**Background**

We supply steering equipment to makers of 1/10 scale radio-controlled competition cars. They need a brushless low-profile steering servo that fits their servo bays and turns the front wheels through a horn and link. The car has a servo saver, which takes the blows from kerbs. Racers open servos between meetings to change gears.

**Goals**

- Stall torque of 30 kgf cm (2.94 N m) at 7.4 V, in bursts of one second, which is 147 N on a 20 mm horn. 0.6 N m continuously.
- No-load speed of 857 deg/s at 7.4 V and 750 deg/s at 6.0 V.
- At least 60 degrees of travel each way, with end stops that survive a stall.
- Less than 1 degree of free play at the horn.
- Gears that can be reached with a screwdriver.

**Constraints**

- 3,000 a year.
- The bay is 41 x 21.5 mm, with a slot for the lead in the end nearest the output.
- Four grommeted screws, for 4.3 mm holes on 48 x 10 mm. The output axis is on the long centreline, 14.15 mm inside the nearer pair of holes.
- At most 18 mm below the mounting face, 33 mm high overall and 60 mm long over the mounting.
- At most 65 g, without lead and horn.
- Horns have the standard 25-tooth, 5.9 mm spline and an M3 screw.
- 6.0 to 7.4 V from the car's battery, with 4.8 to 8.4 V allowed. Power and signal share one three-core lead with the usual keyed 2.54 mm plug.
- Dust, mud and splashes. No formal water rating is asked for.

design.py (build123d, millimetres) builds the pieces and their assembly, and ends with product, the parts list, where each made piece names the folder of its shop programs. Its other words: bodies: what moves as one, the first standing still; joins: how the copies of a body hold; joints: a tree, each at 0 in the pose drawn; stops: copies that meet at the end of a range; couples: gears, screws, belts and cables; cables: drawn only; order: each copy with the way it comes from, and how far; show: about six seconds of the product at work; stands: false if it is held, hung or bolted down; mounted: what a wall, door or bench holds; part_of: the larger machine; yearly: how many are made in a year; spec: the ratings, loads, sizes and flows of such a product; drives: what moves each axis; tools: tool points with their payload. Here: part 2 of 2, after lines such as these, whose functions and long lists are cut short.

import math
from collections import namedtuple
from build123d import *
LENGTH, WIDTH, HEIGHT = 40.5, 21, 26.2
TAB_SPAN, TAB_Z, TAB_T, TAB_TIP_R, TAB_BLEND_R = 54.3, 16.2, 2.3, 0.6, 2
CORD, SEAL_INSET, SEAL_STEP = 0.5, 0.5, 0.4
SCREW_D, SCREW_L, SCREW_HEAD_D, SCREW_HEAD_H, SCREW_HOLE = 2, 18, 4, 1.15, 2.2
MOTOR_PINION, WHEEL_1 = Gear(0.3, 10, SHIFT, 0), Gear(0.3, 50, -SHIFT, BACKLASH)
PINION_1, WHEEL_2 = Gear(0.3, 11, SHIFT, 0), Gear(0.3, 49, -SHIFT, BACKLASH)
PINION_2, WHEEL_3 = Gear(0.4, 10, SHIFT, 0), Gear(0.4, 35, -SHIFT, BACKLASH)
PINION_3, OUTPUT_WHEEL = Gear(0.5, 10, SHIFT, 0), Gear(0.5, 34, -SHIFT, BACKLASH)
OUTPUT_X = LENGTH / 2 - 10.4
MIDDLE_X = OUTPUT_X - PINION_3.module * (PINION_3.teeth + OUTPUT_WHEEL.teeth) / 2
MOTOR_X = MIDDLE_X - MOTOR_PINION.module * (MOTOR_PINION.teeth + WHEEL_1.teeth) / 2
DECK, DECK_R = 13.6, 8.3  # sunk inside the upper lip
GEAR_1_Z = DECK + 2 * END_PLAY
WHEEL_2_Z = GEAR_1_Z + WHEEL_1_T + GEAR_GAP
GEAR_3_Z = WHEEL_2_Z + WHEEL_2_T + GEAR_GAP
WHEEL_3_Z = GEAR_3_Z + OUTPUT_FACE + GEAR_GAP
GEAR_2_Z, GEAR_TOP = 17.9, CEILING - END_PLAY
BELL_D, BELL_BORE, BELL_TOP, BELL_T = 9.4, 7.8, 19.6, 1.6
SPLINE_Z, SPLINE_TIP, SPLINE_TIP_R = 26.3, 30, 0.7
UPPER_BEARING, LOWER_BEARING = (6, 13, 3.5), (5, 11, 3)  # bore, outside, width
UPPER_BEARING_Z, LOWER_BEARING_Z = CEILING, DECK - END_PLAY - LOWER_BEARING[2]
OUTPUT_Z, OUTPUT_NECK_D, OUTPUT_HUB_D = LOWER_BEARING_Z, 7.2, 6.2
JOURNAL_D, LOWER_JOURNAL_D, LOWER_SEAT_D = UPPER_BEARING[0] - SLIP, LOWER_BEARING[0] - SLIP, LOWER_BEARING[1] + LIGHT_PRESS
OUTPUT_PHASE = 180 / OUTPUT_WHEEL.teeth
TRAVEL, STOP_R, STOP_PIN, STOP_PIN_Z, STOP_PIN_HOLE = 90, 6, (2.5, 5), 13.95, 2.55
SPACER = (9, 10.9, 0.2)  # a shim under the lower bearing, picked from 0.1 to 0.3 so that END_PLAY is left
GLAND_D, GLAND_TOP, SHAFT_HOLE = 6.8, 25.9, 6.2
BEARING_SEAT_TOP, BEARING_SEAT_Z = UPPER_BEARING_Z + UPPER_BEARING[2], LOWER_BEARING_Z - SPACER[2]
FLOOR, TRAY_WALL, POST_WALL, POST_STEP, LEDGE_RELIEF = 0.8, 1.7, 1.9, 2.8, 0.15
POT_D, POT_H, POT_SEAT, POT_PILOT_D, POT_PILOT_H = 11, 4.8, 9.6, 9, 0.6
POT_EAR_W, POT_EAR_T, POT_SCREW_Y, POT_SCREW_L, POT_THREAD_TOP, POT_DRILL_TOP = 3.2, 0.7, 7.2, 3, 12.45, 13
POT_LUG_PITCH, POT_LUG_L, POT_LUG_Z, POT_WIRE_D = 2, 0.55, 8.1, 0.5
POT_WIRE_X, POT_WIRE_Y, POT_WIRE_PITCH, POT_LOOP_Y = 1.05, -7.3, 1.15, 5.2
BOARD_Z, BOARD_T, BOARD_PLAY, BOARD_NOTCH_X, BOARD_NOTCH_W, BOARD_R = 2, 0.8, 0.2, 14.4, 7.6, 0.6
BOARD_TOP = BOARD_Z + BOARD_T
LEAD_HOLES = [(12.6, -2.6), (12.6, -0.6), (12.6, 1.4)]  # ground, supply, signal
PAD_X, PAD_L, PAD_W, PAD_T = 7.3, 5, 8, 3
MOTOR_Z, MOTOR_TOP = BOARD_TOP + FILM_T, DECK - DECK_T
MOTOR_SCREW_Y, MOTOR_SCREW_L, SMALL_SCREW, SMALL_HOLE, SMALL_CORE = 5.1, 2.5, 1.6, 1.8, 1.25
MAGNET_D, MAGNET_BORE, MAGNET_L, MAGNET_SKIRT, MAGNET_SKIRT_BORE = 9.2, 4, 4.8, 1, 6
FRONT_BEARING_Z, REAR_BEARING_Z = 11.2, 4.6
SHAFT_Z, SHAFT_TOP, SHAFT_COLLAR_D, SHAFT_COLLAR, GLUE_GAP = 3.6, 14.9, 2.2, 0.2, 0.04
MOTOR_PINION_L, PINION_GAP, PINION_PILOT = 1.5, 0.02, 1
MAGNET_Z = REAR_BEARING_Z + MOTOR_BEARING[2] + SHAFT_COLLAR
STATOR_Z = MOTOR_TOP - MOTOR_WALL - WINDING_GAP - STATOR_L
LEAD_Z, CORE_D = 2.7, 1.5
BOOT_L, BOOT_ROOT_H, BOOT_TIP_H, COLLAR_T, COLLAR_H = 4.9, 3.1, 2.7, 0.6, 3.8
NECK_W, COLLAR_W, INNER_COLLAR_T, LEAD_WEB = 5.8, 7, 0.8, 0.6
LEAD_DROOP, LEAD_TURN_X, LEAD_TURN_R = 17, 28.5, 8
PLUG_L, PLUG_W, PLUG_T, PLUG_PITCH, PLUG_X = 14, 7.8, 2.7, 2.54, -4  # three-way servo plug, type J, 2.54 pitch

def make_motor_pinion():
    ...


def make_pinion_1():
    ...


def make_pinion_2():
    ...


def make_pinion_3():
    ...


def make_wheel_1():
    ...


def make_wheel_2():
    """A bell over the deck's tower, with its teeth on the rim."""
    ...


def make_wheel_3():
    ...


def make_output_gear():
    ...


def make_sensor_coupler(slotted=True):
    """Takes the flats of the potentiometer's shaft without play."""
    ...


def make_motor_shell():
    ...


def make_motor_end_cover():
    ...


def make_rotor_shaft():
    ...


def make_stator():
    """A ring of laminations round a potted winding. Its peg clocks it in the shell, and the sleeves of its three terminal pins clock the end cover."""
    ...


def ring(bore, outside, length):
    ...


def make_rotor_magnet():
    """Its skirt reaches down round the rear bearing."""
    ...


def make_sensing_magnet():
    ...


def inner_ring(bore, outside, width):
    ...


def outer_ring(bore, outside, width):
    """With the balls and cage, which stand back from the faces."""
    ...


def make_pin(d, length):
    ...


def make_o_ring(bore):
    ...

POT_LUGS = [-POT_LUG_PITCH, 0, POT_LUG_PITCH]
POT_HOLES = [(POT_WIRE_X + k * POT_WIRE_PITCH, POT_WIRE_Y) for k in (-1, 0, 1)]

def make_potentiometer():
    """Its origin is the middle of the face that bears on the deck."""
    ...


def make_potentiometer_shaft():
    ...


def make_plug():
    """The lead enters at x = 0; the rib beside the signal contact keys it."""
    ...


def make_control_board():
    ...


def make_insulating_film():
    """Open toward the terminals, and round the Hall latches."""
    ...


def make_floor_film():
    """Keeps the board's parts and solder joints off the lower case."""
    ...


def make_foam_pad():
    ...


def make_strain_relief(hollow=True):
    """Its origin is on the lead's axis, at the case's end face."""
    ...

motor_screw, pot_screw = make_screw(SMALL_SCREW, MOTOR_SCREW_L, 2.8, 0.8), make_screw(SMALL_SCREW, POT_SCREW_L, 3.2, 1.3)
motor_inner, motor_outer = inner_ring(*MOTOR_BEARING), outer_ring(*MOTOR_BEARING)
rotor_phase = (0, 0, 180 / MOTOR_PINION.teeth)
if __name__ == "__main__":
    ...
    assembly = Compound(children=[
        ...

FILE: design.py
        Location((MIDDLE_X, 0, GEAR_1_Z)) * make_wheel_1(),  # Wheel 1-1
        Location((MIDDLE_X, 0, GEAR_1_Z)) * make_pinion_1(),  # Pinion 1-1
        Location((MOTOR_X, 0, WHEEL_2_Z)) * make_wheel_2(),  # Wheel 2-1
        Location((MOTOR_X, 0, GEAR_2_Z)) * make_pinion_2(),  # Pinion 2-1
        Location((MIDDLE_X, 0, WHEEL_3_Z)) * make_wheel_3(),  # Wheel 3-1
        Location((MIDDLE_X, 0, GEAR_3_Z)) * make_pinion_3(),  # Pinion 3-1
        Location((OUTPUT_X, 0, OUTPUT_Z), (0, 0, OUTPUT_PHASE)) * make_output_gear(),  # Output gear-1
        Location((OUTPUT_X + STOP_R, 0, STOP_PIN_Z)) * make_pin(*STOP_PIN),  # Stop pin-1
        Location((OUTPUT_X, 0, OUTPUT_Z)) * make_sensor_coupler(),  # Sensor coupler-1
        Location((OUTPUT_X, 0, UPPER_BEARING_Z)) * inner_ring(*UPPER_BEARING),  # Upper bearing inner ring-1
        Location((OUTPUT_X, 0, UPPER_BEARING_Z)) * outer_ring(*UPPER_BEARING),  # Upper bearing outer ring-1
        Location((OUTPUT_X, 0, LOWER_BEARING_Z)) * inner_ring(*LOWER_BEARING),  # Lower bearing inner ring-1
        Location((OUTPUT_X, 0, LOWER_BEARING_Z)) * outer_ring(*LOWER_BEARING),  # Lower bearing outer ring-1
        Location((OUTPUT_X, 0, BEARING_SEAT_Z)) * ring(*SPACER),  # Output spacer-1
        Location((OUTPUT_X, 0, GLAND_TOP - CORD / 2)) * make_o_ring((JOURNAL_D + GLAND_D) / 2 - CORD),  # Shaft seal-1
        Location((MOTOR_X, 0, MOTOR_Z)) * make_motor_shell(),  # Motor shell-1
        Location((MOTOR_X, 0, MOTOR_Z)) * make_motor_end_cover(),  # Motor end cover-1
        Location((MOTOR_X, 0, STATOR_Z)) * make_stator(),  # Stator-1
        Location((MOTOR_X, 0, SHAFT_Z), rotor_phase) * make_rotor_shaft(),  # Rotor shaft-1
        Location((MOTOR_X, 0, MAGNET_Z - MAGNET_SKIRT), rotor_phase) * make_rotor_magnet(),  # Rotor magnet-1
        Location((MOTOR_X, 0, SHAFT_Z), rotor_phase) * make_sensing_magnet(),  # Sensing magnet-1
        Location((MOTOR_X, 0, SHAFT_TOP - MOTOR_PINION_L), rotor_phase) * make_motor_pinion(),  # Motor pinion-1
        *[Location((MOTOR_X, 0, z)) * motor_inner for z in (FRONT_BEARING_Z, REAR_BEARING_Z)],  # Motor bearing inner ring
        *[Location((MOTOR_X, 0, z)) * motor_outer for z in (FRONT_BEARING_Z, REAR_BEARING_Z)],  # Motor bearing outer ring
        *[Location((MOTOR_X, y, DECK)) * motor_screw for y in (MOTOR_SCREW_Y, -MOTOR_SCREW_Y)],  # Motor screw
        Location((OUTPUT_X, 0, POT_SEAT)) * make_potentiometer(),  # Potentiometer-1
        Location((OUTPUT_X, 0, POT_SEAT)) * make_potentiometer_shaft(),  # Potentiometer shaft-1
        *[Location((OUTPUT_X, y, POT_SEAT - POT_EAR_T), (180, 0, 0)) * pot_screw for y in (POT_SCREW_Y, -POT_SCREW_Y)],  # Potentiometer screw
        Location((0, 0, BOARD_Z)) * make_control_board(),  # Control board-1
        Location((MOTOR_X, 0, BOARD_TOP)) * make_insulating_film(),  # Insulating film-1
        Location((0, 0, FLOOR)) * make_floor_film(),  # Floor film-1
        Location((PAD_X, 0, BOARD_TOP)) * make_foam_pad(),  # Foam pad-1
        Location((LENGTH / 2, 0, LEAD_Z)) * make_strain_relief(),  # Strain relief-1
        Location((PLUG_X, 2 * LEAD_TURN_R, 0)) * make_plug(),  # Plug-1
    ])


def lead_core(k):
    """Core k (-1 ground, 0 supply, 1 signal) from its hole in the board, through the strain relief, and round behind the case to the plug."""
    y, r, fall = k * CORE_D, LEAD_TURN_R - k * CORE_D, math.tan(math.radians(LEAD_DROOP))
    inside, tip, back = LENGTH / 2 - TRAY_WALL - INNER_COLLAR_T, LENGTH / 2 + BOOT_L, 2 * LEAD_TURN_R - y
    height = lambda x: LEAD_Z - fall * (x - tip - 0.4)
    points = [([*LEAD_HOLES[k + 1], BOARD_TOP + CORE_D / 2], [1, 0, 0]), ([inside, y, LEAD_Z], [1, 0, 0]), ([tip - 0.5, y, LEAD_Z], [1, 0, 0]),
              ([LEAD_TURN_X, y, height(LEAD_TURN_X)], [1, 0, -fall]), ([LEAD_TURN_X + r, LEAD_TURN_R, height(LEAD_TURN_X + r)], [0, 1, 0]),
              ([LEAD_TURN_X, back, height(LEAD_TURN_X)], [-1, 0, fall]), ([LENGTH / 2, back, LEAD_Z], [-1, 0, 0]),
              ([PLUG_X, 2 * LEAD_TURN_R - k * PLUG_PITCH, PLUG_T / 2], [-1, 0, 0])]
    return {"d": CORE_D, "finish": "black plastic", "through": [["case", *point] for point in points]}


def pot_wire(k, colour):
    """From a lug of the potentiometer into the board, round a loop that lets the board hang outside the case."""
    (x, y), lug, bend = POT_HOLES[k], POT_LUGS[k], 3.2 * POT_WIRE_D
    low = POT_LUG_Z - 2 * bend
    points = [([OUTPUT_X - POT_D / 2 - POT_LUG_L, lug, POT_LUG_Z], [-1, 0, 0]), ([x + bend, lug, POT_LUG_Z], [-1, 0, 0]), ([x, lug + bend, POT_LUG_Z], [0, 1, 0]),
              ([x, POT_LOOP_Y, POT_LUG_Z], [0, 1, 0]), ([x, POT_LOOP_Y + bend, low + bend], BELOW), ([x, POT_LOOP_Y, low], [0, -1, 0]),
              ([x, y + low - BOARD_TOP, low], [0, -1, 0]), ([x, y, BOARD_TOP], BELOW)]
    return {"d": POT_WIRE_D, "finish": f"{colour} plastic", "through": [["case", *point] for point in points[k == 2:]]}


def made(folder, material, finish):
    return {"folder": folder, "material": material, "finish": finish}


def bought(name, material, finish, grams, **more):
    return {"bought": name, "material": material, "finish": finish, "grams": grams, **more}


def male_thread(d, pitch, length):
    return [{"male": True, "d": d, "pitch": pitch, "from": [0, 0, 0], "to": [0, 0, -length]}]


def hinge(name, x, z, **more):
    return {"name": name, "type": "hinge", "on": "case", "moves": name, "at": [x, 0, z], "axis": [0, 0, 1], **more}


def put(*copies, way, travel=20):
    return {"put": list(copies), "from": way, "travel": travel}


ABOVE, BELOW = [0, 0, 1], [0, 0, -1]
ALUMINIUM, GEAR_STEEL, ANODISED = "aluminium 6061-T6", "case-hardening steel 16MnCr5", "#232325 anodised aluminium"
STALL_TORQUE, CONTINUOUS_TORQUE, HORN_FORCE, HORN_ARM = 2.94, 0.6, 147, 20  # N m at 7.4 V; N at the hole of a 20 mm horn
HORN_Z = (HEIGHT + SPLINE_TIP) / 2
MOTOR = "frameless slotless brushless motor 15.6 mm, 7.4 V, 1.6 mN m/A, 0.58 ohm, 2.2 A continuous, 17.4 mN m at 10.9 A stall"

product = {
    "name": "Low-profile brushless steering servo",
    "yearly": 3000,
    "part_of": "radio-controlled car",
    "stands": False,
    "mounted": ["Upper case-1"],
    "pieces": {
        "Upper case": made("upper_case", ALUMINIUM, ANODISED),
        "Middle case": made("middle_case", ALUMINIUM, ANODISED),
        "Lower case": made("lower_case", ALUMINIUM, ANODISED),
        "Output gear": made("output_gear", GEAR_STEEL, "nickel"),
        "Wheel 1": made("wheel_1", GEAR_STEEL, "steel"),
        "Wheel 2": made("wheel_2", GEAR_STEEL, "steel"),
        "Wheel 3": made("wheel_3", GEAR_STEEL, "steel"),
        "Pinion 1": made("pinion_1", GEAR_STEEL, "steel"),
        "Pinion 2": made("pinion_2", GEAR_STEEL, "steel"),
        "Pinion 3": made("pinion_3", GEAR_STEEL, "steel"),
        "Motor pinion": made("motor_pinion", GEAR_STEEL, "steel"),
        "Pin bush": made("pin_bush", "brass C360", "brass"),
        "Sensor coupler": made("sensor_coupler", "acetal (POM)", "white plastic"),
        "Motor shell": made("motor_shell", "aluminium 7075-T6", "aluminium"),
        "Motor end cover": made("motor_end_cover", ALUMINIUM, "aluminium"),
        "Rotor shaft": made("rotor_shaft", "stainless steel 420", "steel"),
        "Control board": made("control_board", "FR4", "green plastic"),
        "Insulating film": made("insulating_film", "PET", "clear"),
        "Floor film": made("floor_film", "PET", "clear"),
        "Foam pad": made("foam_pad", "foam", "dark grey foam"),
        "Strain relief": made("strain_relief", "TPE", "#26282c rubber"),
        "Stator": bought(MOTOR, "copper", "copper", 4.9),
        "Rotor magnet": bought(MOTOR, "neodymium", "nickel", 2.2),
        "Sensing magnet": bought("four-pole ring magnet 6 x 1.5 x 0.5, D hole", "neodymium", "dark grey plastic", 0.1),
        "Upper bearing inner ring": bought("ball bearing 686, open, 6x13x3.5, static rating at least 440 N", "steel", "steel", 0.55),
        "Upper bearing outer ring": bought("ball bearing 686, open, 6x13x3.5, static rating at least 440 N", "steel", "steel", 1.35),
        "Lower bearing inner ring": bought("ball bearing 685, open, 5x11x3, static rating at least 280 N", "steel", "steel", 0.35),
        "Lower bearing outer ring": bought("ball bearing 685, open, 5x11x3, static rating at least 280 N", "steel", "steel", 0.8),
        "Motor bearing inner ring": bought("ball bearing 681X 1.5x4x1.2", "steel", "steel", 0.02),
        "Motor bearing outer ring": bought("ball bearing 681X 1.5x4x1.2", "steel", "steel", 0.07),
        "Long gear pin": bought("hardened needle roller DIN 5402 2x11.8", "hardened steel", "steel", 0.29),
        "Short gear pin": bought("hardened needle roller DIN 5402 1.5x7.8", "hardened steel", "steel", 0.11),
        "Stop pin": bought("hardened dowel pin 2.5x5", "hardened steel", "steel", 0.19),
        "Output spacer": bought("bearing shim 9x10.9x0.2, selected from 0.1 to 0.3", "stainless steel", "steel", 0.05),
        "Shaft seal": bought("O-ring 6x0.5 NBR", "rubber NBR", "black rubber", 0.01),
        "Screw seal": bought("O-ring 2x0.5 NBR", "rubber NBR", "black rubber", 0.01),
        "Case seal": bought("O-ring 35x0.5 NBR", "rubber NBR", "black rubber", 0.03),
        "Case screw": bought("low pan head screw M2x18, cross recess, locking patch", "steel", "nickel", 0.45, threads=male_thread(SCREW_D, 0.4, SCREW_L)),
        "Motor screw": bought("precision pan head screw M1.6x2.5, cross recess, locking patch", "steel", "blackened steel", 0.06, threads=male_thread(SMALL_SCREW, 0.35, MOTOR_SCREW_L)),
        "Potentiometer screw": {"bought": "ISO7045 M1.6x3"},  # set with threadlocker
        "Potentiometer": bought("conductive plastic potentiometer 5 kOhm, 11 mm, 220 deg", "plastic", "black plastic", 0.8),
        "Potentiometer shaft": bought("conductive plastic potentiometer 5 kOhm, 11 mm, 220 deg", "brass", "brass", 0.13),
        "Plug": bought("three-way servo plug, 2.54 mm, keyed", "PA6", "black plastic", 0.5),
    },
    # The bearings' inner rings are slip fits that friction takes round; the long pin is a push fit in its bushes
    "bodies": {
        "case": ["Middle case-1"],
        "output": ["Output gear-1", "Stop pin-1", "Sensor coupler-1", "Potentiometer shaft-1", "Upper bearing inner ring-1", "Lower bearing inner ring-1"],
        "gear 3": ["Pinion 3-1", "Wheel 3-1"],
        "gear 2": ["Pinion 2-1", "Wheel 2-1"],
        "gear 1": ["Pinion 1-1", "Wheel 1-1"],
        "rotor": ["Rotor shaft-1", "Rotor magnet-1", "Sensing magnet-1", "Motor pinion-1", "Motor bearing inner ring-1", "Motor bearing inner ring-2"],
    },
    # Glue is retaining compound on stop pin, motor pinion and magnets, epoxy on the stator, and the films' and pad's own adhesive.
    # Each wheel is keyed by its pinion's teeth, the motor pinion and the magnets by flats, and the coupler by its oblong.
    "joins": [
        ["Pin bush-1", "Middle case-1", "press"], ["Pin bush-2", "Upper case-1", "press"],
        ["Short gear pin-1", "Middle case-1", "press"], ["Stop pin-1", "Output gear-1", "glue"],
        ["Sensor coupler-1", "Output gear-1", "press"], ["Potentiometer shaft-1", "Sensor coupler-1", "press"],
        ["Wheel 1-1", "Pinion 1-1", "press"], ["Wheel 2-1", "Pinion 2-1", "press"], ["Wheel 3-1", "Pinion 3-1", "press"],
        ["Upper bearing outer ring-1", "Upper case-1", "press"],
        ["Motor bearing outer ring-1", "Motor shell-1", "press"], ["Motor bearing outer ring-2", "Motor end cover-1", "press"],
        ["Motor end cover-1", "Motor shell-1", "press"], ["Stator-1", "Motor shell-1", "glue"],
        ["Rotor magnet-1", "Rotor shaft-1", "glue"], ["Sensing magnet-1", "Rotor shaft-1", "glue"], ["Motor pinion-1", "Rotor shaft-1", "glue"],
        ["Control board-1", "Stator-1", "solder"], ["Foam pad-1", "Control board-1", "glue"], ["Insulating film-1", "Control board-1", "glue"],
        ["Floor film-1", "Lower case-1", "glue"],
    ],
    "joints": [
        hinge("output", OUTPUT_X, UPPER_BEARING_Z, range=[-TRAVEL, TRAVEL]),  # between the stops; a receiver commands about 60 each way
        hinge("gear 3", MIDDLE_X, WHEEL_3_Z), hinge("gear 2", MOTOR_X, BELL_TOP), hinge("gear 1", MIDDLE_X, WHEEL_2_Z), hinge("rotor", MOTOR_X, FRONT_BEARING_Z),
    ],
    "stops": [{"joint": "output", "at": end, "between": ["Stop pin-1", "Middle case-1"]} for end in (-TRAVEL, TRAVEL)],
    "couples": [
        {"follows": "gear 3", "drive": "output", "ratio": -OUTPUT_WHEEL.teeth / PINION_3.teeth, "between": ["Pinion 3-1", "Output gear-1"]},
        {"follows": "gear 2", "drive": "gear 3", "ratio": -WHEEL_3.teeth / PINION_2.teeth, "between": ["Pinion 2-1", "Wheel 3-1"]},
        {"follows": "gear 1", "drive": "gear 2", "ratio": -WHEEL_2.teeth / PINION_1.teeth, "between": ["Pinion 1-1", "Wheel 2-1"]},
        {"follows": "rotor", "drive": "gear 1", "ratio": -WHEEL_1.teeth / MOTOR_PINION.teeth, "between": ["Motor pinion-1", "Wheel 1-1"]},
    ],
    # The winding bears the stall for seconds, and 2.2 A for good. It is wound for the rated speed at 6.0 V, so at 7.4 V it has speed in hand.
    "drives": [{"joint": "output", "by": ["Stator-1", "Rotor magnet-1"], "rated": CONTINUOUS_TORQUE, "peak": STALL_TORQUE, "speed": 857, "brake": False}],
    "tools": [{"on": "Output gear-1", "at": [OUTPUT_X, -HORN_ARM, HORN_Z], "payload_kg": 15}],
    # Rails: VBAT, 4.8 to 8.4 V from the car's battery through plug and lead, 2.2 A for good and 10.9 A at stall; +3V3 from regulator U1, 20 mA.
    # Motor: bridge Q1 to Q6 and gate drivers U3 to U5, through the stator's three pins, soldered into the board at M1; R9 to R11 keep the bridge off in reset.
    # Commutation: Hall latches U6 to U8 on the board, under the sensing magnet.
    # Output angle: potentiometer, three wires to RV1, read by controller U2.
    # Command: the lead's signal core to U2, which keeps the output within 80 degrees each way and the rotor to 42,000 rpm.
    # There is no brake, fuse or stop button.
    # Overload: amplifier U9 gives U2 0.2 V an ampere from shunt R1, and thermistor R8 lies by the motor's pins. From these U2 caps the current at 10.9 A and folds it
    # back to 2.2 A, which also spares the plug, and it cuts the bridge on overheating or loss of signal; its firmware is left out
    "cables": [*(lead_core(k) for k in (-1, 0, 1)), *(pot_wire(k, colour) for k, colour in enumerate(("black", "white", "red")))],
    # The gears are greased. The board is pushed home against the motor and soldered on the bench, from below, with the potentiometer's wires
    # and the lead, which is threaded through the strain relief; it hangs beside the case while the potentiometer is screwed in. The plug is crimped on last.
    "order": [
        *({"group": f"gear {k}", "steps": [{"put": [f"Pinion {k}-1"]}, put(f"Wheel {k}-1", way=way)]} for k, way in ((1, BELOW), (2, BELOW), (3, ABOVE))),
        {"group": "rotor", "steps": [{"put": ["Rotor shaft-1"]}, put("Rotor magnet-1", way=ABOVE)]},
        {"group": "end cover", "steps": [{"put": ["Motor end cover-1"]}, put("Motor bearing inner ring-2", "Motor bearing outer ring-2", way=ABOVE)]},
        {"group": "motor", "steps": [
            {"put": ["Motor shell-1"]}, put("Motor bearing inner ring-1", "Motor bearing outer ring-1", way=BELOW), put("Stator-1", way=BELOW),
            put("@rotor", way=BELOW), put("@end cover", way=BELOW), put("Sensing magnet-1", way=BELOW), put("Motor pinion-1", way=ABOVE)]},
        {"group": "output", "steps": [{"put": ["Output gear-1"]}, put("Stop pin-1", way=BELOW), put("Sensor coupler-1", way=BELOW)]},
        {"group": "roof", "steps": [{"put": ["Upper case-1"]}, put("Pin bush-2", way=BELOW), put("Shaft seal-1", way=BELOW),
                                    put("Upper bearing inner ring-1", "Upper bearing outer ring-1", way=BELOW)]},
        {"group": "board", "steps": [{"put": ["Control board-1"]}, put("Foam pad-1", way=ABOVE), put("Insulating film-1", way=ABOVE)]},
        {"group": "drive", "steps": [{"put": ["@motor"]}, put("@board", way=BELOW)]},
        {"group": "tray", "steps": [{"put": ["Lower case-1"]}, put("Floor film-1", way=ABOVE)]},
        {"put": ["Middle case-1"]},
        put("Pin bush-1", "Short gear pin-1", "Output spacer-1", way=ABOVE),
        put("Lower bearing inner ring-1", "Lower bearing outer ring-1", way=ABOVE),
        put("Case seal-1", way=ABOVE),
        put("Case seal-2", way=BELOW),
        {"put": ["@gear 1"], "path": [[1.05, 0, 0], [0, 0, 20]]},
        put("Long gear pin-1", way=ABOVE),
        put("Potentiometer-1", "Potentiometer shaft-1", way=BELOW),
        put("Potentiometer screw-1", "Potentiometer screw-2", way=BELOW),
        put("@drive", way=BELOW),
        put("Motor screw-1", "Motor screw-2", way=ABOVE),
        put("@gear 2", way=ABOVE),
        put("@output", way=ABOVE),
        put("@gear 3", way=ABOVE),
        put("@roof", way=ABOVE),
        put("Strain relief-1", way=BELOW),
        put("@tray", way=BELOW),
        put(*(f"Screw seal-{k}" for k in range(1, 5)), way=BELOW),
        put(*(f"Case screw-{k}" for k in range(1, 5)), way=BELOW, travel=25),
        put("Plug-1", way=[0, 1, 0]),
    ],
    "show": [{"move": {"output": 60}, "seconds": 1}, {"move": {"output": -60}, "seconds": 1.5}, {"move": {"output": 80}, "seconds": 1.2},
             {"move": {"output": -80}, "seconds": 1.5}, {"move": {"output": 0}, "seconds": 0.8}],
    "spec": {
        "size": [TAB_SPAN, None, SPLINE_TIP],
        "grams": 53,
        "volts": 7.4,
        "loads": [{"joint": "output", "newton_metres": STALL_TORQUE},
                  {"on": "Output gear-1", "newtons": HORN_FORCE, "way": [0, 1, 0], "at": [OUTPUT_X, 0, HORN_Z]}],
    },
}
